Our steel-cord mill moves full spools between winding, store and dispatch on trolleys pushed by hand.
We want a driverless battery vehicle that drives in under a trolley and takes it away, and the trolley that goes with it.

1. Volume: 200 vehicles a year, each with one trolley.
2. Each trolley holds twelve spools, 240 mm in diameter, 156 mm high and 20 kg each. Any spool must lift straight out by hand without moving another.
3. The vehicle must handle 500 kg, trolley included, in two ways: carried, with the trolley's wheels at least 30 mm off the floor, ramps included; and towed on the trolley's own wheels.
4. Raising or setting down a load takes 4 s at most.
5. It follows our 30 mm magnetic floor tape through curves of 1.5 m radius and reads our RFID floor tags. Laden, it reaches 40 m/min on the level, and it climbs our 2 degree ramps.
6. Vehicle and trolley together stay within 1,850 mm long, 1,100 mm wide and 1,100 mm high. Without spools they weigh no more than 450 kg.
7. Floor guides at the stations hold a parked trolley within 5 mm of the tape's line, sideways. Its wheels may be left turned any way.
8. One charge lasts an 8 hour shift. The batteries come out at the side without a crane, even from a dead vehicle.
9. It works among people, to ISO 3691-4. Laden, at full speed down a ramp, it stops within 0.5 m of its brakes being called for. It holds on a ramp without power, and after a failure it can be pushed away by hand.
10. The halls are dry. The floors carry dust and cut wire ends.

# The design

**Twelve spools, and a vehicle that fits between the wheels**

The spools size the trolley. Every one must lift straight out, so they stand in one layer, three by four, which takes 732 by 990 mm. Two layers of six would shorten the trolley, but the lower six would be trapped. With the tray's floor at 815 mm the upper layer would also end at 815 + 2 x 156 = 1,127 mm, over the limit. The frame becomes 840 by 1,040 mm, in 35 mm square tube on 60 mm legs.

The trolley's front wheels may be left turned inward. Their swivels stand 760 mm apart, and a 150 mm wheel with 28 mm of trail reaches 103 mm in, so 554 mm stays free. I make the body 520 mm wide. Over the panel screws' heads, about 14 mm is left on each side.

In height, the lowered vehicle ends at 575 mm and the parked trolley's rails lie at 600 mm. A deck that rises 70 mm closes that 25 mm gap and lifts the wheels 45 mm.

**Where the driving wheels go**

The simple layout is two fixed driving wheels amidships and casters at both ends. Towing rules it out. On a 1.5 m curve such a vehicle turns about its middle, while the trolley turns about its own rigid rear wheels, about 680 mm further back. With the tow point 30 mm behind the driven axle, the two bodies end up about 27 degrees apart. The trolley's rear wheels then move 647 x sin 27° = 294 mm sideways, into the body.

So the vehicle gets rigid rear wheels within 6 mm of the trolley's line, and a swivelling drive unit in the nose, 1,132 mm ahead of them. Two wheels at different speeds steer it. The tightest curve asks asin(1,132 / 1,500) = 49 degrees, and the unit has 90 each way.

At a ramp's crest the floor falls 12 mm under the drive unit, so it needs a spring. A 70 mm column turns and slides in two bushes, with a coil spring inside it. The spring gives 1,270 N and the unit's weight about 380 N, so the tyres carry 1,650 N. I estimate that 1,830 N would lift the empty vehicle off its casters, so I stop there. The price is that the payload adds nothing to the grip. At a ramp's foot the spring is squeezed 12 mm more, which adds 180 N and uses up the margin: the empty vehicle's front casters may leave the floor there, so it needs the ballast described below.

Laden, about 800 kg climbs. The slope takes 800 x 9.81 x sin 2° = 274 N, and rolling at 2% takes 157 N. That is 431 N, or 16 N m a wheel on a 75 mm radius. A 400 W motor gives 1.27 N m; through 30:1 at 0.8 efficiency that is 30 N m. At the crest the tyres carry about 1,470 N, so they need a friction of 0.3.

At a ramp's foot each wheel puts 915 N on the axle, 57 mm outside its cheek plate: 52 N m, or 66 MPa in the 20 mm journal. The urethane tyres come on steel bands. Pressing a band on closes the hub, so I bore the two bearing seats to 46.99 and 47.01 mm and let the band bring them to size.

**Lifting half a tonne over the batteries**

A scissor lift folds flat, but at 10 degrees it needs 5.5 kN / tan 10° = 31 kN along the floor, and it takes the room where the batteries stand. I choose one 25 x 5 ball screw behind the batteries and four 25 mm guide rods at the corners. A motor like the wheels', through 5:1 and a 2:1 gear pair, turns the screw at 300 rpm: 25 mm/s, or 2.8 s for the stroke. It is rated for 10 kN, and load and deck need 5.5 kN.

The screw carries only thrust, through a rubber pad, so the rods take all tilting. Braking at 1.5 m/s² pushes 500 kg with 750 N, about 415 mm above the upper bearings. That is 78 N m a rod, or 51 MPa. The rods' sockets float on the deck until the deck has been run down, and only then are tightened, so the rods don't bind.

**The tow pin**

A 30 mm pin rises 45 mm from the deck into a funnel under the trolley, which catches it 33 mm off centre either way. Two spring jaws close behind it. With the deck down it tows; with the deck up it keeps the trolley in place. A motor that pushed the pin up would jam if the pin met steel. So springs raise it and a crank only presses it down: at most 148 N x 22.5 mm = 3.3 N m, from a self-locking 8 N m worm gearmotor. A felt wiper keeps wire ends out.

**Frame and process**

At 200 a year nothing pays for a die. The frame is sawn tube and laser-cut plate in S235, welded; the covers are laser-cut sheet. The side rails are 60 x 30 x 3 tube. With 3 kN each between casters 817 mm apart they see about 85 MPa. Machining is kept for fits and round parts: the guide bearings' seats are bored in line after welding, and column, hubs and sleeve are turned.

**Power, leads and stopping**

Two sealed 12 V, 100 Ah lead batteries weigh 56 kg, which the mass limit allows. They stand on a tray that slides out to the right. Power and signals run along the right rail, the wheel motors' cables along the left. The drive unit's five leads lie in a one-turn spiral on a tray above its wheels, and wind and unwind as it swivels.

A safety scanner looks out under the nose, and contact edges close both ends. They act with the stop buttons on a safety relay that cuts every drive. The drive motors' brakes give 0.6 x 30 / 0.075 = 240 N a wheel. Each rear wheel has a 12 N m brake, again 240 N, which works even with the drive wheels raised. Down a ramp, with the load carried, 960 - 274 = 686 N stops 800 kg from 0.75 m/s in 0.33 m.

To push the vehicle, an electric cylinder raises the drive wheels through a bell crank. Spring and weight ask (1,670 + 380) x 140 / 160 = 1,800 N before friction, and it gives 2,500 N. Without power, a 6 mm key winds it.

Motors, bearings, chains, ball screw, tyres, casters, cylinder, sensors and switchgear are bought.

**Putting it together**

The welded frame gets its bumpers and casters first. The drive unit, complete on its column, goes in from below, and its spring and top plate from above. Jack, electrics and deck follow, then rods, batteries, panels, nose and hood. The side panels drop off their upper screws, so the hood stays on for service. Controls sit on a hinged flap, the controller under it, switchgear behind a rear door.

**Against the brief**

- Volume: met, with no dies.
- Twelve spools, each free to lift straight up: met. The grip by hand on the two inner ones, between their neighbours, is to be tested.
- 500 kg carried: met by calculation; a front caster sees about 160 kg, or 280 with the drive wheels raised, and is rated for 300. That last margin is thin, so a loaded vehicle may be pushed only on the level, with its load centred. Stronger front casters must replace these, rated for an off-centre load and the most ballast, both still to be worked out. Wheel clearance: met, 45 mm on the level and 39 at a ramp's foot.
- 500 kg towed: to be tested.
- Lifting time: met, 2.8 s of the 4 allowed.
- Tape curves: the swivel has the range, 49 of 90 degrees; following the tape and reading tags are to be tested.
- Speed: met, 45 m/min against 40, from 95 rpm on a 150 mm tyre.
- Ramps: the torque is met; the grip is to be tested, and ramps must be clean and dry. The brief's floors are dusty, so ballast under the batteries and a stronger column spring must load the tyres more, as that test shows, with a stronger cylinder and bell crank to match; it costs mass. In the nose, ballast would tip the empty vehicle forward once the drive wheels are raised.
- Size: met, 1,646 long, 982 high, and 966 wide with both front casters hanging outward, against 1,850, 1,100 and 1,100.
- Mass: 340 to 375 kg on estimate, as drawn; ballast and the other changes may add 75 at most. Whether that gives enough grip is to be tested, and the whole to be weighed.
- Parked trolleys: 14 mm less 5 leaves 9 for the vehicle's own wander; to be tested.
- Shift: 2.4 kWh over 8 h is 300 W on average, or 240 W if the batteries are used to 80%, as sealed lead should be. Rolling laden takes 118 W at the wheels, before losses and controls. The average draw is to be worked out from the mill's runs, then tested.
- Batteries out: with no trolley on the vehicle the way is free, but the tray leaves its slides, so a table 146 mm high must take it and its 56 kg of batteries. With the deck down the fuse has 13 mm of room under the hood's notch. The lead that links the batteries dips behind their bar and passes 2 mm under the tow pin's spring rods; led straight on to its lug, it would catch them by about 2 mm. With a trolley on the vehicle: missed, as its front foot reaches 26 mm into the tray's way.
- Stopping: 0.33 m calculated for a carried load, or 0.37 with 75 kg more; to be tested with the brakes' delay. At a crest the drive wheels' brakes ask a friction of 480 / 1,470 = 0.33, more than the climb does, so braking decides how much ballast and spring the tyres need. A towed load doesn't press the vehicle's rear wheels down, so they may skid and the stop may exceed 0.5 m; to be tested, and missed until then. So the safety relay, with signals of its own for a lowered deck and a slope, must hold a towed load to 0.3 m/s down ramps. With the 75 kg added, the drive wheels' brakes alone then need 875 x 0.3² / 2 / (480 - 300) = 0.22 m, plus their delay. ISO 3691-4: to be assessed.
- Holding: met, 480 N against 274, or 300 with 75 kg more.
- Pushing away: met on the level, where 157 N rolls it laden; missed on ramps. A dead vehicle first needs the cylinder wound and the rear brakes' release screws turned in. So released, it has no brake and would run away on a ramp: a sprung lever that frees the brakes only while held must replace the screws. With the drive wheels raised and no load on the deck, the rear wheels bear little: a towed trolley must first be braked by its own casters and unhitched, and the empty vehicle's hold on a ramp is to be tested.
- Wire ends and dust: to be tested.

A weak spot remains: the deck has no hand drive, so a vehicle that dies with a trolley raised keeps it raised, and its own batteries in, until the trolley is unloaded and lifted off. Lift screw and pin crank must get hand drives, the first self-locking, so that the trolley can be set down and rolled off before the batteries come out.

Open points, not yet in the model below:

- Holding up release: casters, brake lever, towing speed, hand drives and battery table.
- To be sized on the first vehicle, before ramp work: ballast and column spring, with the cylinder and bell crank.

design.py (build123d, millimetres) builds the pieces and their assembly, and ends with product, the parts list, where each made piece names the folder of its shop programs. Its other words: bodies: what moves as one, the first standing still; joins: how the copies of a body hold; joints: a tree, each at 0 in the pose drawn; stops: copies that meet at the end of a range; loops: pins that close a linkage; couples: gears, screws, belts and cables; followers: pushed along until they touch; rolls: how it runs on the floor; springs: their two ends; cables: drawn only; order: each copy with the way it comes from, and how far; show: about six seconds of the product at work; along: threaded on before the wire is fixed; pushed: stays until it is moved on; carries: the load of its use; yearly: how many are made in a year; spec: the ratings, loads, sizes and flows of such a product; drives: what moves each axis; tools: tool points with their payload; unit: two parts of one bought reducer or screw. Part 1 of 6:

FILE: design.py
"""Underride AGV with a lifting deck and a tow pin, carrying a trolley of steel-cord spools. It travels toward -y."""
from math import acos, cos, degrees, pi, radians, sin, sqrt, tan

from build123d import *


# ---- Body
HALF, SKIN = 260, 1.5                        # half the width; sheet of the covers
INNER = HALF - SKIN
BASE_LENGTH, TAIL_Y = 1540, 1486
TUBE_H, TUBE_W, TUBE_WALL = 60, 30, 3
RAIL_Z = 30                                  # ground clearance: at the foot of a 2 degree ramp, 7 are left under the ledge and 9 under the bumper
RAIL_TOP, RAIL_MID = RAIL_Z + TUBE_H, RAIL_Z + TUBE_H / 2
RAIL_X, BAY = INNER - TUBE_W / 2, INNER - TUBE_W
LEDGE_T, LEDGE_DEPTH = 2, 82
LEDGE_TOP = RAIL_TOP + LEDGE_T
PLATE, THIN_PLATE, BRACKET_T = 8, 6, 3
POST_TOP = 472
GUIDE_TOP = POST_TOP + THIN_PLATE
POST_YS, REAR_POST_Y = (455, 985), TAIL_Y - SKIN - TUBE_H / 2
POST_MID = (RAIL_TOP + POST_TOP) / 2
REAR_SCREW_Y, REAR_SCREW_ZS = 1440, (116, 300, 336)
PANEL_TOP, KEEPER_Z = 398, 390               # inside the hood's skirt
RAIL_SCREWS = [(y, RAIL_MID + 20 * k) for y, k in ((60, 1), (500, 1), (500, -1), (910, 1), (1110, 1), (1110, -1), (REAR_SCREW_Y, 1))]
COVER_SCREW_ZS = [POST_MID + k * 83 for k in (-1, 1)]
DOOR_W, DOOR_ZS, DOOR_LAP = 350, (210, 388), 16    # the door in the rear cover, over the switchgear
BATTERY_WAY, BATTERY_WAY_TOP = (524, 936), 475    # the notch in the hood's right skirt, through which the batteries leave with the deck down
SIDE_DOOR_END, SIDE_DOOR_SCREW_Y, SIDE_DOOR_SCREW_ZS = 976, 17, (140, 290)    # the battery door's rear seam; its screws, ahead of each post's middle and under the lowered skirt
BUMPER_DEPTH, BUMPER_Z, BUMPER_XS, BUMPER_LEAD_X = 53, 52, (-170, 0, 170), -110    # screws, lead and the rear bumper

# ---- Nose and desk. On the desk, x runs across, s up the slope and w out of it
NOSE_LENGTH, NOSE_R, NOSE_Z, NOSE_TOP = 430, 80, 112, 570
SLOPE, CREST_Y, CREST_R, NOSE_LIP = 22, 340, 40, 30
FRONT_Z = NOSE_TOP - SKIN - CREST_Y * tan(radians(SLOPE))
DESK = Location((0, 0, FRONT_Z), (SLOPE, 0, 0))
STRIP_Z, STRIP_H, STRIP_T = 192, 25, 2
LAMP_SLOTS, LAMP_SLOT_H = [(197, 112, 119), (173, 126, 108), (149, 140, 95)], 10    # z, end on the front, end on the side
BEZEL_X, BEZEL_Y, BEZEL_Z = 104, 127, 136
LAMP_Z, LAMP_SET = 180, 42                   # the lamp's height, and its bracket's distance from the corner's centre
STRIP_LEAD_X, STRIP_LEAD_YS, REAR_STRIP_LEAD_Y = -70, (310, 505), 1060
FLAP_W, FLAP_S0, FLAP_S1, FLAP_T = 430, 58, 314, 2
FLAP_TOP = SKIN + FLAP_T
HATCH_W, HATCH_S0, HATCH_S1 = 390, 72, 306   # the opening under the flap
HINGE_X, HINGE_S, HINGE_W, HINGE_SCREW_X, HINGE_SCREW_S, FLAP_SWING = 143, 316, 7.5, 10, 19, 120
HINGE_BAR_T = 5
SCREEN_S, SCREEN_SCREWS = 182, [(x, s) for x in (-104, 104) for s in (-50, 50)]
STOP_AT, SELECTOR_AT, KEY_AT, PILOT_AT, AERIAL_AT = (162, 234), (162, 170), (162, 125), (-128, 84), (-240, 207)
BUTTON_XS, BUTTON_SS = (-155, -128), (119, 145, 171, 197)
FLAP_SCREWS, FLAP_SCREW_TURNS = [(x, FLAP_S0 + 8) for x in (FLAP_W / 2 - 8, 8 - FLAP_W / 2)], 6    # captive; only a key undoes them
FLAP_SWITCH, FLAP_SWITCH_X, FLAP_SWITCH_SS, FLAP_SWITCH_SCREWS = (36, 26, 12), 110, (88, 58), [(-11, 0), (11, 0)]    # on the flap, and its magnet under the desk
SOUNDER_AT, SOUNDER_SCREWS = (134, 427), [(y, z) for y in (-12, 12) for z in (-22, 22)]
RADIO_AT, RADIO_SCREWS = (318, 444), [(y, z) for y in (-12, 12) for z in (-15, 15)]
NOSE_SCREW_X, NOSE_SCREW_YS = 175, (170, 260)
NUMBER_PLATE_AT, RATING_PLATE_AT = (379, 513), (190, 382)
SCANNER_Y, SCANNER_SCREW_X, SCANNER_SCREW_Z = 58, 14, 140    # its back face

# ---- Lifting deck, drawn raised
LIFT = 70
DECK_TOP, HOOD_T, HOOD_HALF, HOOD_Y0, HOOD_Y1, SKIRT_Z, MAT_T = 640, 2, 268, 435, 1494, 380, 5
HOOD_LAMPS = [(105, 627), (127, 627)]
HOOD_BACK_Z = DOOR_ZS[1] + LIFT + 2          # with the deck down, the hood's back stays above the rear door
BEAM_TOP = DECK_TOP - HOOD_T
BEAM_Z = BEAM_TOP - TUBE_H
DECK_Z = BEAM_Z - PLATE                      # underside of the pads and the deck plate
DECK_Y, DECK_LENGTH, BEAM_X = 965, 1020, 235
RIB_YS, HOOD_SCREW_YS = (470, 705, 935, 1035, 1460), (-405, -135, 135, 405)
ROD_D, ROD_X, ROD_Y, BUFFER_AT, PAD = 25, 190, 440, (220, 490), 100    # about the deck's middle
GUIDE_BUSH, PIN_BUSH = (25, 40, 59, 62, 8, 51, 5.5), (30, 45, 70, 74, 10, 60, 6.6)    # plain, with the flanges of LMK25 and LMF30: bore, body, length, flange, its thickness, bolt circle, holes
LOW_GUIDE_TOP, ROD_Z, FLAG_D, FLAG_T = 369, 300, 48, 10    # seat of the lower bearings; the rods' lower ends
ROD_SOCKET_D, ROD_SOCKET_H, SOCKET_CIRCLE, SOCKET_HOLE = 56, 40, 44, 7.5    # each socket floats 0.75 on its four screws
ROD_TOP = BEAM_Z + ROD_SOCKET_H
JACK_Y, CROSS_Y = 985, 95                    # the ball screw, and the cross tubes to each side of it
JACK_TOP = RAIL_TOP + PLATE
SCREW_D, SCREW_LEAD, NUT_Z, NUT_LENGTH, NUT_CIRCLE = 25, 5, 400, 51, 51    # SFU2505
SCREW_TOP = NUT_Z + NUT_LENGTH
NUT_TUBE_D, NUT_PAD_T = 65, 4                # the deck lies on the nut's tube through a rubber pad
HOUSING_PILOT, HOUSING_CIRCLE, CAP_CIRCLE, BEARING_Z = 60, 86, 58, JACK_TOP + 8
MODULE, GEAR_TEETH, PINION_TEETH, GEAR_WIDTH, BACKLASH = 2, 70, 35, 20, 0.12
JACK_MOTOR_X = MODULE * (GEAR_TEETH + PINION_TEETH) / 2
GUARD_XS = (-60, 140)
UPRIGHT_Y, LIFT_SWITCH_ZS = 1334, (ROD_Z + FLAG_T - 2, ROD_Z - LIFT + 2)
SWITCH_FRONT, SWITCH_BACK = 42, 20           # a proximity switch's barrel, each side of the face that holds it
SENSOR_X, SENSOR_HOLE = 56, 11               # the sensor that looks up at the trolley's cross rail

# ---- Tow pin, drawn up
PIN_Y, PIN_D, PIN_STROKE, PIN_SPRING_X = 800, 30, 45, 50
BLOCK_TOP, BLOCK_T, FOLLOWER_D, PIN_SPRING = 546, 20, 19, (1.6, 18, 17, 123, 85)    # spring: wire, outside, coils, free, fitted
BLOCK_Z = BLOCK_TOP - BLOCK_T
PIN_SPIGOT, SPRING_POCKET, SPRING_POCKET_D = 24, 14, 19    # the pin's end in the block; the springs' seats under it
CRANK_Z, CRANK_Y, CRANK_T, PIN_BRACKET_Y = BLOCK_TOP + FOLLOWER_D / 2 - PIN_STROKE / 2, 726, 20, 716
PIN_SWITCH_ZS, PIN_MOTOR_CIRCLE, PIN_SHAFT = (BLOCK_TOP - 2, BLOCK_Z - PIN_STROKE + 2), 35, 12    # each switch sees the block only at its own end

# ---- Running gear. Along an axle, sizes count outward from the vehicle's middle
SWIVEL_Y, CASTER_X, CASTER_Y, CASTER_H = 310, 138, 625, 128
REAR_X, REAR_Y = 177, 1442                   # in line with the trolley's rigid wheels, so that a towed trolley follows in a curve
CASTER_WHEEL, CASTER_TRAIL, CASTER_HOLES = 100, 35, (40, 30)
BRAKE_D, BRAKE_XS, BRAKE_HOLE_X = 76, (24, 69), 85    # a rear wheel's brake and the inner screws of its plate, inward from the wheel
WHEEL_D, BAND_D, RIM_D, AXLE_D = 150, 112, 100, 25    # press-on tyre 150 x 50 - 100, DIN 7845
AXLE_Z = WHEEL_D / 2
CHEEK_X, HUB_X, TYRE_X, TYRE_W, BEARING_XS = 96, 124, 136, 50, (128, 156)
JOURNAL, BEARING_D, BEARING_W = 20, 47, 14   # 6204 and 7204
SEAT_CLOSURES = (0.01, 0.03)                 # the tyre's band closes the hub's inner and outer bearing seat by so much
CHAIN_PITCH, CHAIN_LINKS, SPROCKET_TEETH, SPROCKET_T, SPROCKET_CIRCLE = 12.7, 38, 21, 7.2, 58    # ISO 606 08B-1
CHAIN_SPAN = (CHAIN_LINKS - SPROCKET_TEETH) / 2 * CHAIN_PITCH
PITCH_R = CHAIN_PITCH / 2 / sin(pi / SPROCKET_TEETH)
MOTOR_CIRCLE, MOTOR_PILOT, MOTOR_SHAFT, MOTOR_SEAT = 104, 40, 18, 16    # 90 mm gearhead flange; its shaft's shoulder
CHEEK_Z, CHEEK_ENDS, GUARD_X, GUARD_SCREWS = 22, (-CHAIN_SPAN - 57, 56), 145, (-130, 0)    # its ends and the chain guard's screws count from the axle
WEB_Y, WEB_T, WEB_TOP, ROCK_Z, ROCK_D, ROCK, HOOD_SCREW_X = 30.5, 10, 135, 112, 16, 3, 70
TENSION_X, TENSION_Z, SHOULDER_D = 88, 108, 10    # a screw in each web pushes its gearmotor out, along two shoulder screws
TAPE_Y, TAPE_Z = -180, 46
COLUMN_D, COLUMN_Z, COLUMN_TOP, POCKET_D, POCKET_Z, DISC_CIRCLE = 70, 89.25, 310, 36, 143, 54
DROP, RISE, SWIVEL = 20, 30, 90              # the crest and the foot of a 2 degree ramp take 12 of each
BRIDGE_YS, BRIDGE_Z, BRIDGE_T, BRIDGE_HALF = (180, 395), 218, 10, 205
BRIDGE_TOP = BRIDGE_Z + BRIDGE_T
SLEEVE_Z, SLEEVE_TOP, SLEEVE_D, SLEEVE_FLANGE_T, SLEEVE_CIRCLE, BUSH_D = 180, 285, 96, 8, 116, 80
PILLARS, PILLAR_D, PILLAR_TOP, STOP_D = [(-125, -85), (125, -85), (0, 105)], 20, 380, 30    # the disc passes the front ones by 26; ISO 13854 asks 25 for a finger
COLUMN_SPRING, THRUST_T, BALL_UNIT_H = (5.5, 34, 27, 302, 217), 10, 32    # 1270 N, and 1650 N on the tyres; 1830 N would lift the empty vehicle off its casters
STUD_DEPTH, STUD_LENGTH = 18, 125            # long enough for the nuts to draw the free spring down
LEVER_X, LEVER_Y, LEVER_T, LUG_H, CLEVIS_D, CYLINDER_LENGTH = -140, 69, 15, 34, 10, 205
CYLINDER_IN, CYLINDER_OUT = 28, 32           # from where the ball just meets the disc: in to travel, out to raise the drive wheels; its own switches end both, short of any stop
LEVER_Z, CYLINDER_Z = BRIDGE_TOP + LUG_H, PILLAR_TOP + PLATE + LUG_H
SPRING_PLATE_TOP = PILLAR_TOP + PLATE
HEX_ROD, ENCODER_H, ENCODER_SCREW_X = 10, 20, 32    # the steering sensor, and the hexagon that slides through it
# The drive unit's leads lie side by side in a spiral on a tray, between a drum and a rim
SPIRAL_Z, DRUM_D, DRUM_WALL, RIM_R, RIM_H = 157, 121, 4, 212, 10
SPIRAL_TOP = SPIRAL_Z + SKIN
SPIRAL, SPIRAL_STEP = (165, 160, 151, 143, 139, 139, 139, 138, 131, 120, 108, 98, 95), 30    # radius of its middle line, from the bridge's clamp round to the tray's
SPIRAL_LEADS = {"tape": 5, "right signals": 7, "left signals": 7, "right phases": 11, "left phases": 11}    # from the inside out
CLAMP_H, CLAMP_W, CLAMP_SCREW_X, LEAD_GAP = 16, 15, 27, 0.4

# ---- Electrics
BATTERY, BATTERY_Y, BATTERY_ROD_X, FLOOR_LENGTH = (330, 172, 215), 730, 183, 386
DRAWER_LENGTH, DRAWER_H, DRAWER_GUIDE, DRAWER_SCREW_Z = 352, 50, (10, 44), 34    # the batteries' tray slides out to the right; its guides' thickness and height
SLIDE, SLIDE_Y, SILL_X, SLIDE_SCREW = (300, 15, 10), 158, -222, 120    # two slides under the tray, and a third as a sill outside the loom
DRAWER_GUIDE_Y = (DRAWER_LENGTH + DRAWER_GUIDE[0]) / 2 + 1
CONNECTOR_Z, CONNECTOR_T, CONNECTOR_SCREWS = 310, 21, (-10, 10)
POST_AT, POST_H, LUG_REACH = (130, -50), 6, 24    # a battery's terminals; they face the pack's ends
FLOOR_TOP = CASTER_H + PLATE
DRAWER_Z = FLOOR_TOP + SLIDE[2]
BATTERY_TOP = DRAWER_Z + BRACKET_T + BATTERY[2]
PANEL_Y, PANEL_T, PANEL_SCREW_X, PANEL_SCREW_ZS, DIN_Z, DIN_SCREW_X = UPRIGHT_Y + THIN_PLATE / 2, 6, 150, (160, 440), 330, 126
DRIVER_XS, DRIVER_Z, DRIVER_SCREW_Z = (-85, 0, 85), 240, 55
ISOLATOR_AT, SOCKET_AT, REAR_STOPS = (110, 170), (-110, 170), [(-207, 325), (207, 325)]    # seen from behind
DIN_LENGTH = 320
BOARD, BOARD_Y, BOARD_HOLES, STANDOFF = (160, 100, 1.6), 95, [(x, y) for x in (-75, 75) for y in (-45, 45)], 10
PLUGS = {"supply": (-64, 42), "safety": (-40, 42), "drivers": (-44, 28), "deck ends": (-16, 42), "reader": (-2, 42), "radio": (12, 42), "tape": (26, 42),
         "cylinder": (38, 42), "pin motor": (47, 42), "deck": (61, 42), "trolley": (64, 31), "right strips": (-72, 22), "left strips": (72, 22), "sounder": (72, 10),
         "crank": (66, 1), "cylinder ends": (60, 16), "edge": (-66, -42), "right lamp": (-57, -42), "front strip": (-48, -42), "buttons": (-24, -42),
         "panel": (3, -42), "selector": (16, -42), "left lamp": (51, -42), "stop": (63, -42)}    # the board's keyed sockets
SHELF_T, SHELF_SCREWS, LID_SCREW_X = 2, [(-60, 168), (60, 168)], 99
DUCT_W, DUCT_Z, DUCT_YS, CLIP_H = 62, FLOOR_TOP, (955, 1395), 15
LEFT_LANE, RIGHT_LANE = 195, -191            # the middle of each loom
RIGHT_LOOM = {"outer loom": {"scanner": 7, "right strips": 3, "supply": 6, "safety": 7}, "inner loom": {"drivers": 5, "deck ends": 4, "reader": 4, "steering": 5}}    # by clip, from the outside in
DECK_LEADS = {"pin motor": 5, "crank": 3, "pin up": 4, "pin down": 4, "trolley": 4, "lamps": 3}
READER_Y, READER_Z, READER_SCREW_X = 835, 56, 28

# ---- Trolley, drawn lifted
HOVER = 45                                   # its wheels above the floor
TROLLEY_Y, TROLLEY_W, TROLLEY_L, LEG, BAR, BAR_WALL = 985, 840, 1040, 60, 35, 2
SEAT_Z = DECK_TOP + MAT_T                    # underside of the rails that the deck lifts
LOW_RAIL_Z, TROLLEY_TOP, TOP_T = 443, 805, 2
TROLLEY_WHEEL, TROLLEY_CASTER_H, FOOT_W, FOOT_L, TROLLEY_TRAIL = 150, 185, 100, 115, 28
FOOT_PLATE, FOOT_HOLES = (80, 105), (30, 40)    # EN 12532 caster plate, along the foot's outer edge: a wheel turned inward stays 15 off the vehicle
FOOT_SHIFT = (FOOT_W - FOOT_PLATE[0]) / 2
FOOT_Z = HOVER + TROLLEY_CASTER_H
HANDLE_D, HANDLE_WALL, HANDLE_X, HANDLE_RISE, HANDLE_LEAN, HANDLE_ARM, HANDLE_R = 27, 2.5, 237, 205, 50, 185, 70
SPOOL_D, SPOOL_H, SPOOL_XS, SPOOL_YS = 240, 156, (-246, 0, 246), (-375, -125, 125, 375)
TRAY_W, TRAY_L, TRAY_T, TRAY_FLOOR, NEST_D, NEST_GAP, NEST_LEAD = 724, 990, 42, 8, 242, 100, 8
TRAY_SCREWS = [(x, y) for x in (-123, 123) for y in (-250, 250)]
JAW_PIVOT, JAW_TIP, JAW_TAIL, JAW_STOP, JAW_SWING, JAW_SPRING = (72, 95), (7, 21.5), (20, 150), 22, 11, (1, 14, 7, 50, 40)    # about the pin
COUPLER_FRONT, JAW_BUSH_D, JAW_BUSH_H, DOWEL_D = 30, 14, 12, 8
FUNNEL, FUNNEL_HALF, FUNNEL_YS = 20, 48, (15, 125)    # degrees a side; the mouth; throat and back edge

# ---- Threads and holes
PITCH = {3: 0.5, 4: 0.7, 5: 0.8, 6: 1, 8: 1.25, 10: 1.5, 12: 1}    # M12 is the sensors' fine thread
CLEAR = {3: 3.4, 4: 4.5, 5: 5.5, 6: 6.6, 8: 9, 10: 11}
CLINCH_HOLE, RETAINER_HOLE, RIVET_HOLE = 5.4, 7.9, 7.1    # M4 self-clinching nut, M4 captive screw, M5 blind rivet nut
LOCK_T, WASHER_T = 2, 1.6                    # DIN 127 washer for M8, ISO 7089 for M6
UP, DOWN, LEFT, RIGHT, AHEAD, ASTERN = (0, 0, 1), (0, 0, -1), (1, 0, 0), (-1, 0, 0), (0, -1, 0), (0, 1, 0)
SIDES = (1, -1)
CUT, FROM_FLOOR = Mode.SUBTRACT, (Align.CENTER, Align.CENTER, Align.MIN)


# ======== Features that many pieces share
def at(x, y, z, way=UP):
    """A place whose z axis points along way; on an upright face its y axis points up."""
    return Location(Plane((x, y, z), x_dir=(1, 0, 0) if way[2] else (-way[1], way[0], 0), z_dir=way))


def circle_of(diameter, centre=(0, 0)):
    """Four holes on a bolt circle, at 45 degrees."""
    a = diameter / 2 / sqrt(2)
    return [(centre[0] + i * a, centre[1] + j * a) for i in SIDES for j in SIDES]


def block(x0, x1, y0, y1, z0, z1, mode=Mode.ADD):
    with Locations(((x0 + x1) / 2, (y0 + y1) / 2, (z0 + z1) / 2)):
        Box(abs(x1 - x0), abs(y1 - y0), abs(z1 - z0), mode=mode)


def boss(start, way, d, length, mode=Mode.ADD):
    with Locations(at(*start, way)):
        Cylinder(d / 2, length, align=FROM_FLOOR, mode=mode)


def hole(start, way, d, depth):
    boss(start, way, d, depth, CUT)


def holes(points, d):
    """Round holes in the sketch at hand."""
    with Locations(*points):
        Circle(d / 2, mode=CUT)


def lead_in(start, way, d, edge=0.5):
    """Chamfers the mouth of a bore."""
    with Locations(at(*start, way)):
        Cone(d / 2 + edge, d / 2, edge, align=FROM_FLOOR, mode=CUT)


def tapped(start, way, d, depth):
    """A blind tapped hole: the thread, three pitches of core hole and the drill's point."""
    core, deep = round(d - PITCH[d] + 0.01, 1), depth + 3 * PITCH[d]
    with BuildSketch(Plane.XZ) as section:
        Polygon((0, 0), (d / 2, 0), (d / 2, depth), (core / 2, depth), (core / 2, deep), (0, deep + 0.3 * core), align=None)
    add(at(*start, way) * revolve(section.sketch, Axis.Z, mode=Mode.PRIVATE), mode=CUT)


def turned(*profile):
    """Revolves (diameter, z) corners about z; a third number chamfers that corner."""
    corners, points = [Vector(p[0] / 2, p[1]) for p in profile], []
    for k, (p, here) in enumerate(zip(profile, corners)):
        beside = (corners[k - 1], corners[(k + 1) % len(corners)])
        points += [here + (other - here).normalized() * p[2] for other in beside] if len(p) > 2 else [here]
    with BuildSketch(Plane.XZ) as section:
        Polygon(*points, align=None)
    revolve(section.sketch, Axis.Z)


def ring(outside, inside, z0, z1, edge=0.3):
    turned((inside, z0, edge), (outside, z0, edge), (outside, z1, edge), (inside, z1, edge))


def folded(plane, points, t, r, start, end):
    """Sheet t thick, folded along points with inside radius r, from start to end along the plane's normal. It lies to the left of the points."""
    line = [Vector(*p) for p in points]
    normals = [(b - a).normalized().rotate(Axis.Z, 90) for a, b in zip(line, line[1:])]
    mitres = [normals[0], *((a + b) / (1 + a.dot(b)) for a, b in zip(normals, normals[1:])), normals[-1]]
    other = [p + m * t for p, m in zip(line, mitres)]
    with BuildSketch(plane.offset(start)) as section:
        Polygon(*line, *other[::-1], align=None)
        for k in range(1, len(line) - 1):
            outer, inner = (line[k], other[k]) if normals[k - 1].cross(normals[k]).Z > 0 else (other[k], line[k])
            for corner, radius in ((outer, r + t), (inner, r)):
                fillet(section.vertices().sort_by_distance(corner)[0], radius)
    extrude(section.sketch, end - start, dir=plane.z_dir)


def tube(plane, w, h, length, wall=TUBE_WALL):
    """Rectangular tube about the plane's origin."""
    with BuildSketch(plane) as section:
        RectangleRounded(w, h, wall + 1)
        RectangleRounded(w - 2 * wall, h - 2 * wall, 1, mode=CUT)
    extrude(section.sketch, length / 2, both=True)


def cut_length(plane, w, h, length, wall=TUBE_WALL):
    with BuildPart() as p:
        tube(plane, w, h, length, wall)
    return p.part


def link(a, ra, b, rb):
    """Two circles and the metal between their common tangents, in the sketch at hand."""
    a, b = Vector(*a), Vector(*b)
    turn = degrees(acos((ra - rb) / (b - a).length))
    left, right = ((b - a).normalized().rotate(Axis.Z, k * turn) for k in SIDES)
    Polygon(a + right * ra, b + right * rb, b + left * rb, a + left * ra, align=None)
    for centre, radius in ((a, ra), (b, rb)):
        with Locations(centre):
            Circle(radius)


def coil(spring):
    wire, outside, _, _, fitted = spring
    with BuildPart() as p:
        Cylinder(outside / 2, fitted, align=FROM_FLOOR)
        hole((0, 0, 0), UP, outside - 2 * wire, fitted)
    return p.part


def abreast(leads):
    """Where each of these leads lies, from the middle of their row."""
    edge, places = -(sum(leads.values()) + LEAD_GAP * (len(leads) - 1)) / 2, {}
    for name, d in leads.items():
        places[name] = edge + d / 2
        edge += d + LEAD_GAP
    return places


# ======== Main frame
def make_base_rail():
    """Each panel screw has a twin hole, so that the rail turned over serves the right side."""
    with BuildPart() as p:
        tube(Plane.XZ, TUBE_W, TUBE_H, BASE_LENGTH - 4 * LEDGE_T)
        for y, dz in sorted({(y, k * abs(z - RAIL_MID)) for y, z in RAIL_SCREWS for k in SIDES}):
            hole((TUBE_W / 2, y - BASE_LENGTH / 2, dz), RIGHT, RIVET_HOLE, TUBE_WALL)
    return p.part


def make_end_tube():  # the bumper's screws go in through its inner wall
    z = BUMPER_Z - RAIL_MID
    with BuildPart() as p:
        tube(Plane.YZ, TUBE_W, TUBE_H, 2 * BAY)
        for x, outer in [(x, CLEAR[5]) for x in BUMPER_XS] + [(BUMPER_LEAD_X, 10)]:
            hole((x, -TUBE_W / 2, z), ASTERN, outer, TUBE_WALL)
            hole((x, TUBE_W / 2, z), AHEAD, 10, TUBE_WALL)
    return p.part


def make_cross_tube():
    with BuildPart() as p:
        tube(Plane.YZ, TUBE_W, TUBE_H, 2 * BAY)
        for x in GUARD_XS:
            hole((x, 0, -TUBE_H / 2), UP, RIVET_HOLE, TUBE_WALL)
    return p.part


def make_stub_post():
    return cut_length(Plane.XY, TUBE_W, TUBE_H, BRIDGE_Z - RAIL_TOP)


def make_post():  # all four are drilled alike, for a keeper, the battery door and the battery connector
    with BuildPart() as p:
        tube(Plane.XY, TUBE_W, TUBE_H, POST_TOP - RAIL_TOP)
        for y, z in [(0, KEEPER_Z)] + [(SIDE_DOOR_SCREW_Y, z) for z in SIDE_DOOR_SCREW_ZS]:
            hole((TUBE_W / 2, y, z - POST_MID), RIGHT, RIVET_HOLE, TUBE_WALL)
        for dz in CONNECTOR_SCREWS:
            hole((-TUBE_W / 2, 0, CONNECTOR_Z + dz - POST_MID), LEFT, RIVET_HOLE, TUBE_WALL)
    return p.part


def make_rear_post():  # drilled alike from both ends, so that it serves both sides
    with BuildPart() as p:
        tube(Plane.XY, TUBE_W, TUBE_H, POST_TOP - RAIL_TOP)
        for z in sorted({k * (z - POST_MID) for z in (*REAR_SCREW_ZS, KEEPER_Z) for k in SIDES}):
            hole((TUBE_W / 2, REAR_SCREW_Y - REAR_POST_Y, z), RIGHT, RIVET_HOLE, TUBE_WALL)
        for z in COVER_SCREW_ZS:
            hole((0, TUBE_H / 2, z - POST_MID), AHEAD, RIVET_HOLE, TUBE_WALL)
    return p.part


def make_ledge():
    """Closes an end of the base frame, and backs the bumper."""
    with BuildPart() as p:
        folded(Plane.YZ, [(LEDGE_DEPTH, LEDGE_TOP), (0, LEDGE_TOP), (0, RAIL_Z)], LEDGE_T, LEDGE_T, -INNER, INNER)
        for x in BUMPER_XS:
            hole((x, 0, BUMPER_Z), ASTERN, 6, LEDGE_T)
        hole((BUMPER_LEAD_X, 0, BUMPER_Z), ASTERN, 10, LEDGE_T)
    return p.part


def make_rear_ledge():
    with BuildPart() as p:
        add(make_ledge())
        block(-HALF, HALF, BASE_LENGTH - TAIL_Y + SKIN, LEDGE_DEPTH, RAIL_TOP, LEDGE_TOP, CUT)
    return p.part


def rod_places(x=ROD_X, y=ROD_Y):
    return [(i * x, j * y) for j in (-1, 1) for i in SIDES]


def make_guide_plate():  # ties the posts and carries the deck's upper linear bearings; about the deck's middle
    y0, y1, half = POST_YS[0] - TUBE_H / 2 - DECK_Y, TAIL_Y - SKIN - DECK_Y, INNER - 2
    with BuildPart() as p:
        with BuildSketch() as s:
            with Locations((0, (y0 + y1) / 2)):
                Rectangle(2 * half, y1 - y0)
            window = [(145, y0 + 45), (145, 48 - ROD_Y), (215, 80 - ROD_Y), (215, UPRIGHT_Y - DECK_Y - 25)]
            Polygon(*window, *[(-x, y) for x, y in window[::-1]], align=None, mode=CUT)
            with Locations((0, (UPRIGHT_Y - DECK_Y + y1) / 2 - 8)):
                Rectangle(280, 90, mode=CUT)
            fillet(s.vertices().filter_by_position(Axis.X, -220, 220), 12)
            holes([(0, y0 - 88)], 200)    # lets the spring plate by
            with Locations(*rod_places()):
                Circle(GUIDE_BUSH[1] / 2, mode=CUT)    # H7, bored in line with the bracket below
                with PolarLocations(GUIDE_BUSH[5] / 2, 4):
                    Circle(2.5, mode=CUT)    # M5
                with PolarLocations(GUIDE_BUSH[5] / 2, 4, 45):
                    Circle(3.5, mode=CUT)    # a driver reaches the lower bearing's screws through these
            holes(rod_places(*BUFFER_AT), 6)    # M6
        extrude(amount=THIN_PLATE)
        for x, y in rod_places():
            lead_in((x, y, THIN_PLATE), DOWN, GUIDE_BUSH[1])
    return p.part


def make_guide_bracket():  # holds a lower linear bearing on its post; about the rod
    with BuildPart() as p:
        with BuildSketch():
            with Locations((-27, -27)):
                RectangleRounded(BAY - ROD_X + 27, TAIL_Y - SKIN - 4 - DECK_Y - ROD_Y + 27, 3, align=Align.MIN)
            Circle(GUIDE_BUSH[1] / 2, mode=CUT)    # H7
            holes(circle_of(GUIDE_BUSH[5]), 5)    # M5
        extrude(amount=PLATE / 2, both=True)
    return p.part


def make_bridge_plate():  # carries the column's sleeve; its four arms lie on the stub posts, so that the cable spiral has the room under it; about the swivel axis
    arm = TUBE_H - 8
    y0, y1 = BRIDGE_YS[0] - SWIVEL_Y - arm / 2, PILLARS[2][1] + PILLAR_D / 2 + 6
    with BuildPart() as p:
        with BuildSketch() as s:
            with Locations((0, (y0 + y1) / 2)):
                Rectangle(2 * BRIDGE_HALF, y1 - y0)
            with Locations(*[(0, y - SWIVEL_Y) for y in BRIDGE_YS]):
                Rectangle(2 * INNER - 5, arm)
            fillet(s.vertices(), 4)
            Circle(SLEEVE_D / 2 + 0.25, mode=CUT)
            holes(circle_of(SLEEVE_CIRCLE), 8)    # M8
            holes([(SPIRAL[0] + k * CLAMP_SCREW_X, 0) for k in SIDES], 4)    # M4
            holes([(k * NOSE_SCREW_X, y - SWIVEL_Y) for k in SIDES for y in NOSE_SCREW_YS] + [(x, y - SWIVEL_Y) for x, y in SHELF_SCREWS], 6)    # M6
        extrude(amount=BRIDGE_T)
    return p.part


def make_pillar():
    with BuildPart() as p:
        boss((0, 0, 0), UP, PILLAR_D, PILLAR_TOP - BRIDGE_TOP)
        tapped((0, 0, PILLAR_TOP - BRIDGE_TOP), DOWN, 10, STUD_DEPTH + 3)
    return p.part


def make_lug():  # for the lever's pivot and the cylinder's eye
    with BuildPart() as p:
        with BuildSketch(Plane.XZ):
            with Locations((0, -LUG_H / 2)):
                Rectangle(28, LUG_H)
            Circle(14)
            Circle(CLEVIS_D / 2, mode=CUT)
        extrude(amount=PLATE / 2, both=True)
        lead_in((0, -PLATE / 2, 0), ASTERN, CLEVIS_D)
    return p.part


def caster_screws(x=CASTER_X, y=CASTER_Y, inner=CASTER_HOLES[0]):
    return [(k * (x + dx), y + j * CASTER_HOLES[1]) for k in SIDES for dx in (CASTER_HOLES[0], -inner) for j in SIDES]


def slide_places():
    """On the battery floor, from its middle."""
    return [Pos(0, k * SLIDE_Y, 0) for k in SIDES] + [Pos(SILL_X, 0, 0) * Rot(0, 0, 90)]


def slide_screws():
    return [place * Pos(k * SLIDE_SCREW, 0, 0) for place in slide_places() for k in SIDES]


def make_battery_floor():  # stands on the rails; the casters bolt on under it
    leg = RAIL_TOP - FLOOR_TOP
    with BuildPart() as p:
        x = RAIL_X + PLATE / 2
        folded(Plane.XZ, [(x, leg), (x, 0), (-x, 0), (-x, leg)], PLATE, 10, -FLOOR_LENGTH / 2, FLOOR_LENGTH / 2)
        for x, y in caster_screws():
            hole((x, y - BATTERY_Y, 0), DOWN, 8, PLATE)    # M8
        for screw in slide_screws():
            hole(screw.position, DOWN, 4, PLATE)    # M4
        with BuildSketch():
            with Locations((-100, 70), (100, 70)):
                RectangleRounded(110, 150, 15)
        extrude(amount=-PLATE, mode=CUT)
    return p.part


def make_jack_plate():  # both pilots are bored in one setting; about the ball screw
    with BuildPart() as p:
        with BuildSketch():
            with Locations((sum(GUARD_XS) / 2, 0)):
                RectangleRounded(250, 2 * CROSS_Y + TUBE_W - 10, 8)
            holes([(0, 0)], HOUSING_PILOT)
            holes(circle_of(HOUSING_CIRCLE), 8)    # M8
            holes([(JACK_MOTOR_X, 0)], MOTOR_PILOT)
            holes(circle_of(MOTOR_CIRCLE, (JACK_MOTOR_X, 0)), CLEAR[8])
        extrude(amount=PLATE)
        lead_in((0, 0, PLATE), DOWN, HOUSING_PILOT)
        lead_in((JACK_MOTOR_X, 0, PLATE), DOWN, MOTOR_PILOT)
    return p.part


def make_axle_plate():  # an angle between the rails and the rear posts; the rigid casters bolt on under it
    front, rear = UPRIGHT_Y - 24 - REAR_Y, TAIL_Y - 3 - REAR_Y
    with BuildPart() as p:
        folded(Plane.YZ, [(rear, 0), (front, 0), (front, RAIL_MID - FLOOR_TOP)], PLATE, 10, -BAY, BAY)
        for x, y in caster_screws(REAR_X, 0, BRAKE_HOLE_X):
            hole((x, y, 0), DOWN, 8, PLATE)    # M8
        with BuildSketch():
            with Locations((0, -25)):
                RectangleRounded(150, 70, 20)
        extrude(amount=-PLATE, mode=CUT)
    return p.part


def make_upright():  # carries the electrics plate and the deck's end switches
    with BuildPart() as p:
        with BuildSketch(Plane.XZ):
            x, wing = PANEL_SCREW_X, LIFT_SWITCH_ZS[1] - 14
            Polygon((x - 15, FLOOR_TOP), (x + 12, FLOOR_TOP), (x + 12, wing - 8), (ROD_X + 18, wing), (ROD_X + 18, POST_TOP), (x - 15, POST_TOP), align=None)
            holes([(x, z) for z in PANEL_SCREW_ZS], 6)    # M6
            holes([(ROD_X, z) for z in LIFT_SWITCH_ZS], 12.5)
        extrude(amount=THIN_PLATE / 2, both=True)
    return p.part


def make_cable_duct():  # carries the cables past the jack; ties pass through its slots
    half, length = DUCT_W / 2, DUCT_YS[1] - DUCT_YS[0]
    with BuildPart() as p:
        folded(Plane.XZ, [(-half, 24), (-half, 0), (half, 0), (half, 24)], SKIN, SKIN, -length / 2, length / 2)
        with BuildSketch():
            with GridLocations(DUCT_W - 22, 110, 2, 5):
                SlotOverall(14, 4, rotation=90)
        extrude(amount=SKIN, mode=CUT)
    return p.part


def make_scanner_bracket():
    rise = SCANNER_SCREW_Z - LEDGE_TOP
    with BuildPart() as p:
        folded(Plane.YZ, [(0, rise + 12), (0, 0), (LEDGE_DEPTH - SCANNER_Y - 3, 0)], BRACKET_T, BRACKET_T, -25, 25)
        for k in SIDES:
            hole((k * SCANNER_SCREW_X, 0, rise), ASTERN, CLEAR[4], BRACKET_T)
    return p.part


def make_reader_bracket():
    reach = JACK_Y - CROSS_Y - TUBE_W / 2 - READER_Y
    with BuildPart() as p:
        with BuildSketch():
            with Locations((0, reach)):
                RectangleRounded(80, reach + 15, 3, align=(Align.CENTER, Align.MAX))
            holes([(k * READER_SCREW_X, 0) for k in SIDES], 4)    # M4
        extrude(amount=THIN_PLATE)
    return p.part


# ======== Covers
def lamp_slot(z, x_end, y_end):
    """A slot round the left front corner, with a round end on the front and on the side."""
    with BuildPart() as p:
        with BuildSketch(Plane.XZ.offset(10)):
            with Locations((x_end + 100, z)):
                SlotOverall(200, LAMP_SLOT_H)
        extrude(amount=-200)
        with BuildSketch(Plane.YZ):
            with Locations((y_end - 100, z)):
                SlotOverall(200, LAMP_SLOT_H)
        extrude(amount=HALF + 10, mode=Mode.INTERSECT)
    return p.part


def make_nose_wrap():
    """Front and sides of the nose: one blank, with both corners rolled."""
    back, top = NOSE_LENGTH - SKIN, NOSE_TOP - SKIN
    with BuildLine() as plan:
        FilletPolyline((-HALF, back + 10), (-HALF, 0), (HALF, 0), (HALF, back + 10), radius=NOSE_R)
    with BuildPart() as side_view:
        with BuildSketch(Plane.YZ) as s:
            Polygon((-10, NOSE_Z), (back, NOSE_Z), (back, top), (CREST_Y, top), (-10, FRONT_Z - 10 * tan(radians(SLOPE))), align=None)
            fillet(s.vertices().sort_by_distance((CREST_Y, top))[0], CREST_R)
            fillet(s.vertices().sort_by_distance((back, top))[0], SKIN)
        extrude(amount=HALF + 10, both=True)
    with BuildPart() as p:
        for edge in plan.edges():
            face = (Face.extrude(edge, (0, 0, NOSE_TOP)) & side_view.part).faces()[0]
            inward = face.normal_at().dot(Vector(0, NOSE_LENGTH / 2, NOSE_Z) - face.center()) > 0
            thicken(face, SKIN if inward else -SKIN)
        for slot in LAMP_SLOTS:
            add([lamp_slot(*slot), lamp_slot(*slot).mirror(Plane.YZ)], mode=CUT)
        for (y, z), screws in ((SOUNDER_AT, SOUNDER_SCREWS), (RADIO_AT, RADIO_SCREWS)):
            for dy, dz in screws:
                hole((HALF, y + dy, z + dz), RIGHT, CLEAR[4], SKIN)
        hole((-HALF, STRIP_LEAD_YS[0], STRIP_Z + STRIP_H / 2), LEFT, 6, 2 * HALF)
        hole((STRIP_LEAD_X, 0, STRIP_Z + STRIP_H / 2), ASTERN, 6, SKIN)
    return p.part


def make_nose_top():
    """The sloping desk, the flat behind it and a lip that turns down in front of the hood."""
    back, top = NOSE_LENGTH - SKIN, NOSE_TOP - SKIN
    corner_s = NOSE_R / cos(radians(SLOPE))
    with BuildPart() as p:
        folded(Plane.YZ, [(0, FRONT_Z), (CREST_Y, top), (back - 10, top)], SKIN, CREST_R, -HALF, HALF)
        folded(Plane.YZ, [(back - 10, top), (back, top), (back, NOSE_TOP - NOSE_LIP)], SKIN, SKIN, -HALF, HALF)
        with BuildSketch(Plane(DESK)):
            with Locations(*[(k * (HALF - NOSE_R / 2 + 1), corner_s / 2 - 1) for k in SIDES]):
                Rectangle(NOSE_R + 2, corner_s + 2)
            with Locations(*[(k * (HALF - NOSE_R), corner_s) for k in SIDES]):
                Ellipse(NOSE_R, corner_s, mode=CUT)
            with Locations((0, (HATCH_S0 + HATCH_S1) / 2)):
                RectangleRounded(HATCH_W, HATCH_S1 - HATCH_S0, 8)
            with Locations(*hinge_screws(1)):
                Circle(CLEAR[4] / 2)
            with Locations(AERIAL_AT):
                Circle(4.1)
            with Locations(*FLAP_SCREWS):    # for their nuts
                Circle(CLINCH_HOLE / 2)
        extrude(amount=2 * SKIN, both=True, mode=CUT)
    return p.part


def hinge_screws(leaf):
    """On the desk: leaf is 1 for the fixed leaves, -1 for those on the flap."""
    return [(k * HINGE_X + j * HINGE_SCREW_X, HINGE_S + leaf * HINGE_SCREW_S) for k in SIDES for j in SIDES]


def hinge_bar(leaf, length, s0, s1):
    """Takes the hinges' screws, and spreads the push on the open flap."""
    with BuildPart() as p:
        with BuildSketch():
            with Locations((0, (s0 + s1) / 2)):
                Rectangle(length, s1 - s0)
            holes(hinge_screws(leaf), 4)    # M4
        extrude(amount=-HINGE_BAR_T)
    return p.part


def make_hinge_bar():  # under the desk, from wall to wall
    return hinge_bar(1, 2 * INNER, HATCH_S1 + 2, HATCH_S1 + 42)


def make_flap_bar():
    return hinge_bar(-1, HATCH_W - 20, HATCH_S1 - 28, HATCH_S1 - 3)


def make_switch_pad():  # under the flap for its safety switch, and under the desk for the magnet
    with BuildPart() as p:
        with BuildSketch():
            RectangleRounded(FLAP_SWITCH[0], FLAP_SWITCH[1] - 6, 3)
            holes(FLAP_SWITCH_SCREWS, 4)    # M4
        extrude(amount=-HINGE_BAR_T)
    return p.part


def make_nose_bracket():
    span = NOSE_SCREW_YS[1] - NOSE_SCREW_YS[0]
    with BuildPart() as p:
        folded(Plane.XZ, [(-15, 0), (INNER - NOSE_SCREW_X, 0), (INNER - NOSE_SCREW_X, 40)], BRACKET_T, BRACKET_T, -span / 2 - 15, span / 2 + 15)
        for k in SIDES:
            hole((0, k * span / 2, 0), UP, 7.5, BRACKET_T)
    return p.part


def make_lamp_bracket():  # spans the corner above the lens
    reach = (NOSE_R - SKIN) * sqrt(2) - LAMP_SET
    with BuildPart() as p:
        with BuildSketch() as s:
            Polygon((-24, -24), (24, -24), (24, 42), (reach, 42), (reach, 66), (-reach, 66), (-reach, 42), (-24, 42), align=None)
            fillet(s.vertices().filter_by_position(Axis.X, -25, 25), 6)
            Circle(4.1, mode=CUT)
        extrude(amount=-SKIN)
    return p.part


def make_left_bezel():
    """Carries the green strip round the corner and frames the three lamp slots."""
    top, (_, x_low, y_low) = STRIP_Z + STRIP_H, LAMP_SLOTS[-1]
    with BuildPart() as p:
        folded(Plane.XY, [(BEZEL_X, -STRIP_T), (HALF + STRIP_T, -STRIP_T), (HALF + STRIP_T, BEZEL_Y)], STRIP_T, NOSE_R, BEZEL_Z, top)
        with BuildSketch(Plane.XZ):
            Polygon((BEZEL_X, STRIP_Z), (BEZEL_X, BEZEL_Z), (x_low - 2, BEZEL_Z), align=None)
        extrude(amount=STRIP_T, mode=CUT)
        with BuildSketch(Plane.YZ.offset(HALF)):
            Polygon((BEZEL_Y, STRIP_Z), (y_low + 2, BEZEL_Z), (BEZEL_Y, BEZEL_Z), align=None)
        extrude(amount=STRIP_T, mode=CUT)
        add([lamp_slot(*slot) for slot in LAMP_SLOTS], mode=CUT)
    return p.part


def make_right_bezel():
    return mirror(make_left_bezel(), Plane.YZ)


def make_lamp_lens():
    """About the corner's centre; turned over, it serves the right side."""
    r, half = NOSE_R - SKIN, (STRIP_Z + STRIP_H - BEZEL_Z) / 2 - 2
    with BuildPart() as p:
        folded(Plane.XY, [(BEZEL_X + NOSE_R - HALF, -r), (r, -r), (r, BEZEL_Y - NOSE_R)], STRIP_T, r - STRIP_T, -half, half)
    return p.part


def panel_screws():
    return RAIL_SCREWS + [(REAR_SCREW_Y, z) for z in REAR_SCREW_ZS]


def keepers(side):
    """On the right, the battery door takes the first one's place."""
    return [(y, KEEPER_Z) for y in (*POST_YS, REAR_SCREW_Y) if side > 0 or y > SIDE_DOOR_END]


SEAM_Y, SEAM_Z = NOSE_LENGTH - 1, NOSE_Z - 0.5


def side_panel(side, front, lead_y):
    """Runs the whole length over the base rail, and from front on rises into the hood's skirt."""
    with BuildPart() as p:
        with BuildSketch(Plane.YZ):
            Polygon((0, RAIL_Z), (BASE_LENGTH, RAIL_Z), (BASE_LENGTH, LEDGE_TOP), (TAIL_Y, LEDGE_TOP), (TAIL_Y, PANEL_TOP), (front, PANEL_TOP),
                    (front, SEAM_Z), (NOSE_R, SEAM_Z), (NOSE_R, LEDGE_TOP), (0, LEDGE_TOP), align=None)
            holes(panel_screws(), 6.5)
            with Locations(*[(y, z + 10) for y, z in keepers(side)]):    # notches: it drops off the keepers, so the hood stays on
                SlotCenterToCenter(20, 8.5, rotation=90, mode=CUT)
            holes([(lead_y, STRIP_Z + STRIP_H / 2)], 6)
        extrude(amount=SKIN / 2, both=True)
    return p.part


def make_side_panel():
    return side_panel(1, SEAM_Y, STRIP_LEAD_YS[1])


def make_right_panel():
    return side_panel(-1, SIDE_DOOR_END, REAR_STRIP_LEAD_Y)


def make_battery_door():  # its tongue shuts the skirt's notch; with the deck down it is drawn out a little and lowered
    lap, end = PANEL_TOP - SKIRT_Z, SIDE_DOOR_END - 1
    y0, y1, top = BATTERY_WAY[0] + 3, BATTERY_WAY[1] - 3, BATTERY_WAY_TOP + lap
    with BuildPart() as p:
        with BuildSketch(Plane.YZ) as s:
            Polygon((SEAM_Y, NOSE_Z), (end, NOSE_Z), (end, PANEL_TOP), (y1, PANEL_TOP), (y1, top), (y0, top), (y0, PANEL_TOP), (SEAM_Y, PANEL_TOP), align=None)
            fillet(s.vertices(), 5)
            holes([(y - SIDE_DOOR_SCREW_Y, z) for y in POST_YS for z in SIDE_DOOR_SCREW_ZS], 6.5)
            holes([(STRIP_LEAD_YS[1], STRIP_Z + STRIP_H / 2)], 6)
        extrude(amount=SKIN / 2, both=True)
    return p.part


def door_screws():
    return [(k * (DOOR_W - DOOR_LAP) / 2, z) for k in SIDES for z in (DOOR_ZS[0] + DOOR_LAP / 2, DOOR_ZS[1] - DOOR_LAP / 2)]


def vents(z, count):
    """They vent the batteries and cool the drivers."""
    with Locations((0, z)):
        with GridLocations(22, 0, count, 1):
            SlotOverall(40, 6, rotation=90, mode=CUT)


def make_rear_cover():  # stays on, with the isolator, the charging socket and a stop button at each corner
    with BuildPart() as p:
        with BuildSketch():
            with Locations((0, (LEDGE_TOP + POST_TOP) / 2)):
                Rectangle(2 * INNER - 1, POST_TOP - LEDGE_TOP - 1)
            with Locations((0, sum(DOOR_ZS) / 2)):
                RectangleRounded(DOOR_W - 2 * DOOR_LAP, DOOR_ZS[1] - DOOR_ZS[0] - 2 * DOOR_LAP, 8, mode=CUT)
            holes(door_screws(), CLINCH_HOLE)
            holes([(k * RAIL_X, z) for k in SIDES for z in COVER_SCREW_ZS], 6.5)
            holes([ISOLATOR_AT, SOCKET_AT, *REAR_STOPS], 22.4)    # IEC 60947-5-1 D22
            vents(ISOLATOR_AT[1], 7)
        extrude(amount=SKIN)
    return p.part


def make_rear_door():  # no lead hangs on it, and it comes off with the deck down
    with BuildPart() as p:
        with BuildSketch():
            with Locations((0, sum(DOOR_ZS) / 2)):
                RectangleRounded(DOOR_W, DOOR_ZS[1] - DOOR_ZS[0], 5)
            holes(door_screws(), 5)
            vents(DOOR_ZS[1] - 50, 13)
        extrude(amount=SKIN)
    return p.part


def make_control_flap():
    with BuildPart() as p:
        with BuildSketch():
            with Locations((0, (FLAP_S0 + FLAP_S1) / 2)):
                RectangleRounded(FLAP_W, FLAP_S1 - FLAP_S0, 4)
            with Locations((0, SCREEN_S)):
                RectangleRounded(192, 138, 2, mode=CUT)    # cut-out of a 7-inch touch panel
                holes(SCREEN_SCREWS, CLEAR[4])
            holes([STOP_AT, SELECTOR_AT, KEY_AT], 22.4)    # IEC 60947-5-1 D22
            holes([(x, s) for x in BUTTON_XS for s in BUTTON_SS], 16.2)    # IEC 60947-5-1 D16
            holes([PILOT_AT], 8.2)
            holes(hinge_screws(-1), CLEAR[4])
            holes(FLAP_SCREWS, RETAINER_HOLE)
        extrude(amount=FLAP_T)
    return p.part


def tag(w, h):
    with BuildPart() as p:
        with BuildSketch():
            RectangleRounded(w, h, 2)
        extrude(amount=1)
    return p.part


def make_number_plate():
    return tag(90, 58)


def make_rating_plate():
    return tag(98, 50)


def hood_screws():
    return [(k * BEAM_X, y) for k in SIDES for y in HOOD_SCREW_YS]

def make_hood():
    """Top and both skirts of the lifting deck, about the deck's middle."""
    drop = SKIRT_Z - DECK_TOP
    with BuildPart() as p:
        folded(Plane.XZ, [(HOOD_HALF, drop), (HOOD_HALF, 0), (-HOOD_HALF, 0), (-HOOD_HALF, drop)], HOOD_T, HOOD_T, DECK_Y - HOOD_Y1, DECK_Y - HOOD_Y0)
        for x, y in hood_screws():
            hole((x, y, 0), DOWN, 6.5, HOOD_T)
        hole((0, PIN_Y - DECK_Y, 0), DOWN, PIN_D + 4, HOOD_T)
        hole((SENSOR_X, TROLLEY_Y - DECK_Y, 0), DOWN, SENSOR_HOLE, HOOD_T)
        with BuildSketch(Plane.YZ.offset(-HOOD_HALF)):    # the batteries' way
            with Locations((sum(BATTERY_WAY) / 2 - DECK_Y, drop)):
                RectangleRounded(BATTERY_WAY[1] - BATTERY_WAY[0], 2 * (BATTERY_WAY_TOP - SKIRT_Z), 10)
        extrude(amount=HOOD_T, mode=CUT)
    return p.part


def hood_end(depth, lamps=()):
    with BuildPart() as p:
        with BuildSketch() as s:
            Rectangle(2 * (HOOD_HALF - HOOD_T), depth, align=(Align.CENTER, Align.MAX))
            fillet(s.vertices().group_by(Axis.Y)[-1], HOOD_T)
            for x, z in lamps:
                holes([(x, z - BEAM_TOP)], 8.2)
        extrude(amount=HOOD_T)
    return p.part


def make_hood_front():
    return hood_end(BEAM_TOP - LIFT - GUIDE_TOP - 4, HOOD_LAMPS)


def make_hood_back():
    return hood_end(BEAM_TOP - HOOD_BACK_Z)


def make_mat():
    with BuildPart() as p:
        with BuildSketch():
            with Locations((0, (HOOD_Y0 + HOOD_Y1) / 2 - DECK_Y)):
                RectangleRounded(2 * HOOD_HALF - 16, HOOD_Y1 - HOOD_Y0 - 4, 5)
            holes(hood_screws(), 14)
            holes([(0, PIN_Y - DECK_Y)], PIN_D + 6)
            holes([(SENSOR_X, TROLLEY_Y - DECK_Y)], SENSOR_HOLE + 4)
        extrude(amount=MAT_T)
    return p.part


def make_wiper():
    with BuildPart() as p:
        with BuildSketch():
            Circle(26)
            Circle(PIN_D / 2, mode=CUT)
        extrude(amount=5)
    return p.part


# ======== Bought parts on the outside
def make_contact_edge():
    """Rubber safety edge on its aluminium rail, with end caps."""
    with BuildPart() as p:
        with BuildSketch(Plane.YZ) as s:
            Polygon((0, 18), (-13, 18), (-16, 15), (-20, 20), (-BUMPER_DEPTH, 20), (-BUMPER_DEPTH, -19), (-20, -19), (-16, -15), (-13, -18), (0, -18), align=None)
            fillet(s.vertices().group_by(Axis.X)[0], 17)
        extrude(amount=HALF, both=True)
        for x in BUMPER_XS:
            hole((x, 0, 0), AHEAD, 5, 10)
    return p.part


def light_strip(length):
    with BuildPart() as p:
        Box(length, STRIP_H, STRIP_T, align=FROM_FLOOR)
    return p.part


def make_touch_panel():
    with BuildPart() as p:
        with BuildSketch():
            RectangleRounded(226, 163, 8)
        extrude(amount=8)
        fillet(p.edges().group_by(Axis.Z)[-1], 2)
        block(-85, 85, -52, 52, 4, 8, CUT)
        block(-95, 95, -68, 68, -34, 0)
        block(-20, 20, 56, 66, -34, -26, CUT)    # socket
        for x, s in SCREEN_SCREWS:
            hole((x, s, 0), UP, 4, 6.5)
    return p.part


def make_touch_glass():
    with BuildPart() as p:
        block(-84, 84, -51, 51, 4, 5)
    return p.part


def panel_lamp(thread, head, height, depth):
    """A domed lamp or button for a round hole; the panel's face is at z = 0."""
    with BuildPart() as p:
        boss((0, 0, 0), UP, head, height)
        fillet(p.edges().group_by(Axis.Z)[-1], min(head / 3, height * 0.6))
        boss((0, 0, 0), DOWN, thread, depth)
    return p.part


def make_stop_button():
    with BuildPart() as p:
        turned((0, -48), (22, -48), (22, 0), (29, 0), (29, 10, 1), (20, 10), (20, 18), (40, 18, 1), (40, 32), (0, 32))
        fillet(p.edges().group_by(Axis.Z)[-1], 8)
    return p.part


def make_stop_ring():
    with BuildPart() as p:
        ring(60, 22.3, 0, 1.5)
    return p.part


def rotary_switch(grip_w, grip_t, grip_h):
    with BuildPart() as p:
        turned((0, -45), (22, -45), (22, 0), (30, 0), (30, 9, 1.5), (23, 9), (23, 12, 1), (0, 12))
        with BuildSketch(Plane.XY.offset(9)):
            SlotOverall(grip_w, grip_t, rotation=90)
        extrude(amount=grip_h)
    return p.part


def make_switch_collar():
    with BuildPart() as p:
        with BuildSketch():
            RectangleRounded(38, 42, 3)
            Circle(11.15, mode=CUT)
        extrude(amount=1.5)
    return p.part


def make_flap_screw_retainer():
    """Clinched in the flap, which is lifted by it."""
    lip = 4.5 + FLAP_SCREW_TURNS * PITCH[4]
    with BuildPart() as p:
        turned((4.4, -FLAP_T), (RETAINER_HOLE, -FLAP_T), (RETAINER_HOLE, 0), (11, 0), (11, lip + 0.8, 0.6), (6.5, lip + 0.8), (6.5, lip), (8.2, lip), (8.2, 1), (4.4, 1))
    return p.part


def make_flap_screw():
    with BuildPart() as p:
        turned((0, -6), (4, -6, 0.4), (4, 1), (8, 1), (8, 4.5), (0, 4.5))
        socket(4.5, 3, 2.2)
    return p.part


def make_aerial():
    with BuildPart() as p:
        turned((0, -14), (8, -14), (8, 0), (12, 0), (12, 8), (10, 8), (10, 28, 2), (0, 28))
        with Locations(Location((0, 0, 23), (-78, 0, 0))):
            Cone(4.5, 3.2, 72, align=FROM_FLOOR)
    return p.part


def hinge_leaf(leaf):
    """One half of a torque hinge, about its pin: leaf is 1 for the fixed half, -1 for the half on the flap."""
    seat = (SKIN if leaf > 0 else FLAP_TOP) - HINGE_W
    with BuildPart() as p:
        block(-18, 18, leaf * 5, leaf * 26, seat, seat + 2)
        for x0, x1 in ((-18, -8.2), (8.2, 18)) if leaf > 0 else ((-8, 8),):
            boss((x0, 0, 0), LEFT, 8, x1 - x0)
            block(x0, x1, 0, leaf * 5, seat, -2)
        if leaf < 0:    # this heel meets the desk, through a notch in the fixed leaf, when the flap is open
            with BuildSketch(Plane.YZ):
                Polygon(*[Vector(*q).rotate(Axis.Z, FLAP_SWING) for q in ((0, 0), (3, SKIN - HINGE_W), (9, SKIN - HINGE_W), (9, -3), (2, 3))], align=None)
            extrude(amount=4, both=True)
        else:
            block(-4.5, 4.5, 0, 12, seat, 0, CUT)
        boss((-18, 0, 0), LEFT, 4, 36, Mode.ADD if leaf > 0 else CUT)
        for k in SIDES:
            hole((k * HINGE_SCREW_X, leaf * HINGE_SCREW_S, seat), UP, CLEAR[4], 2)
    return p.part
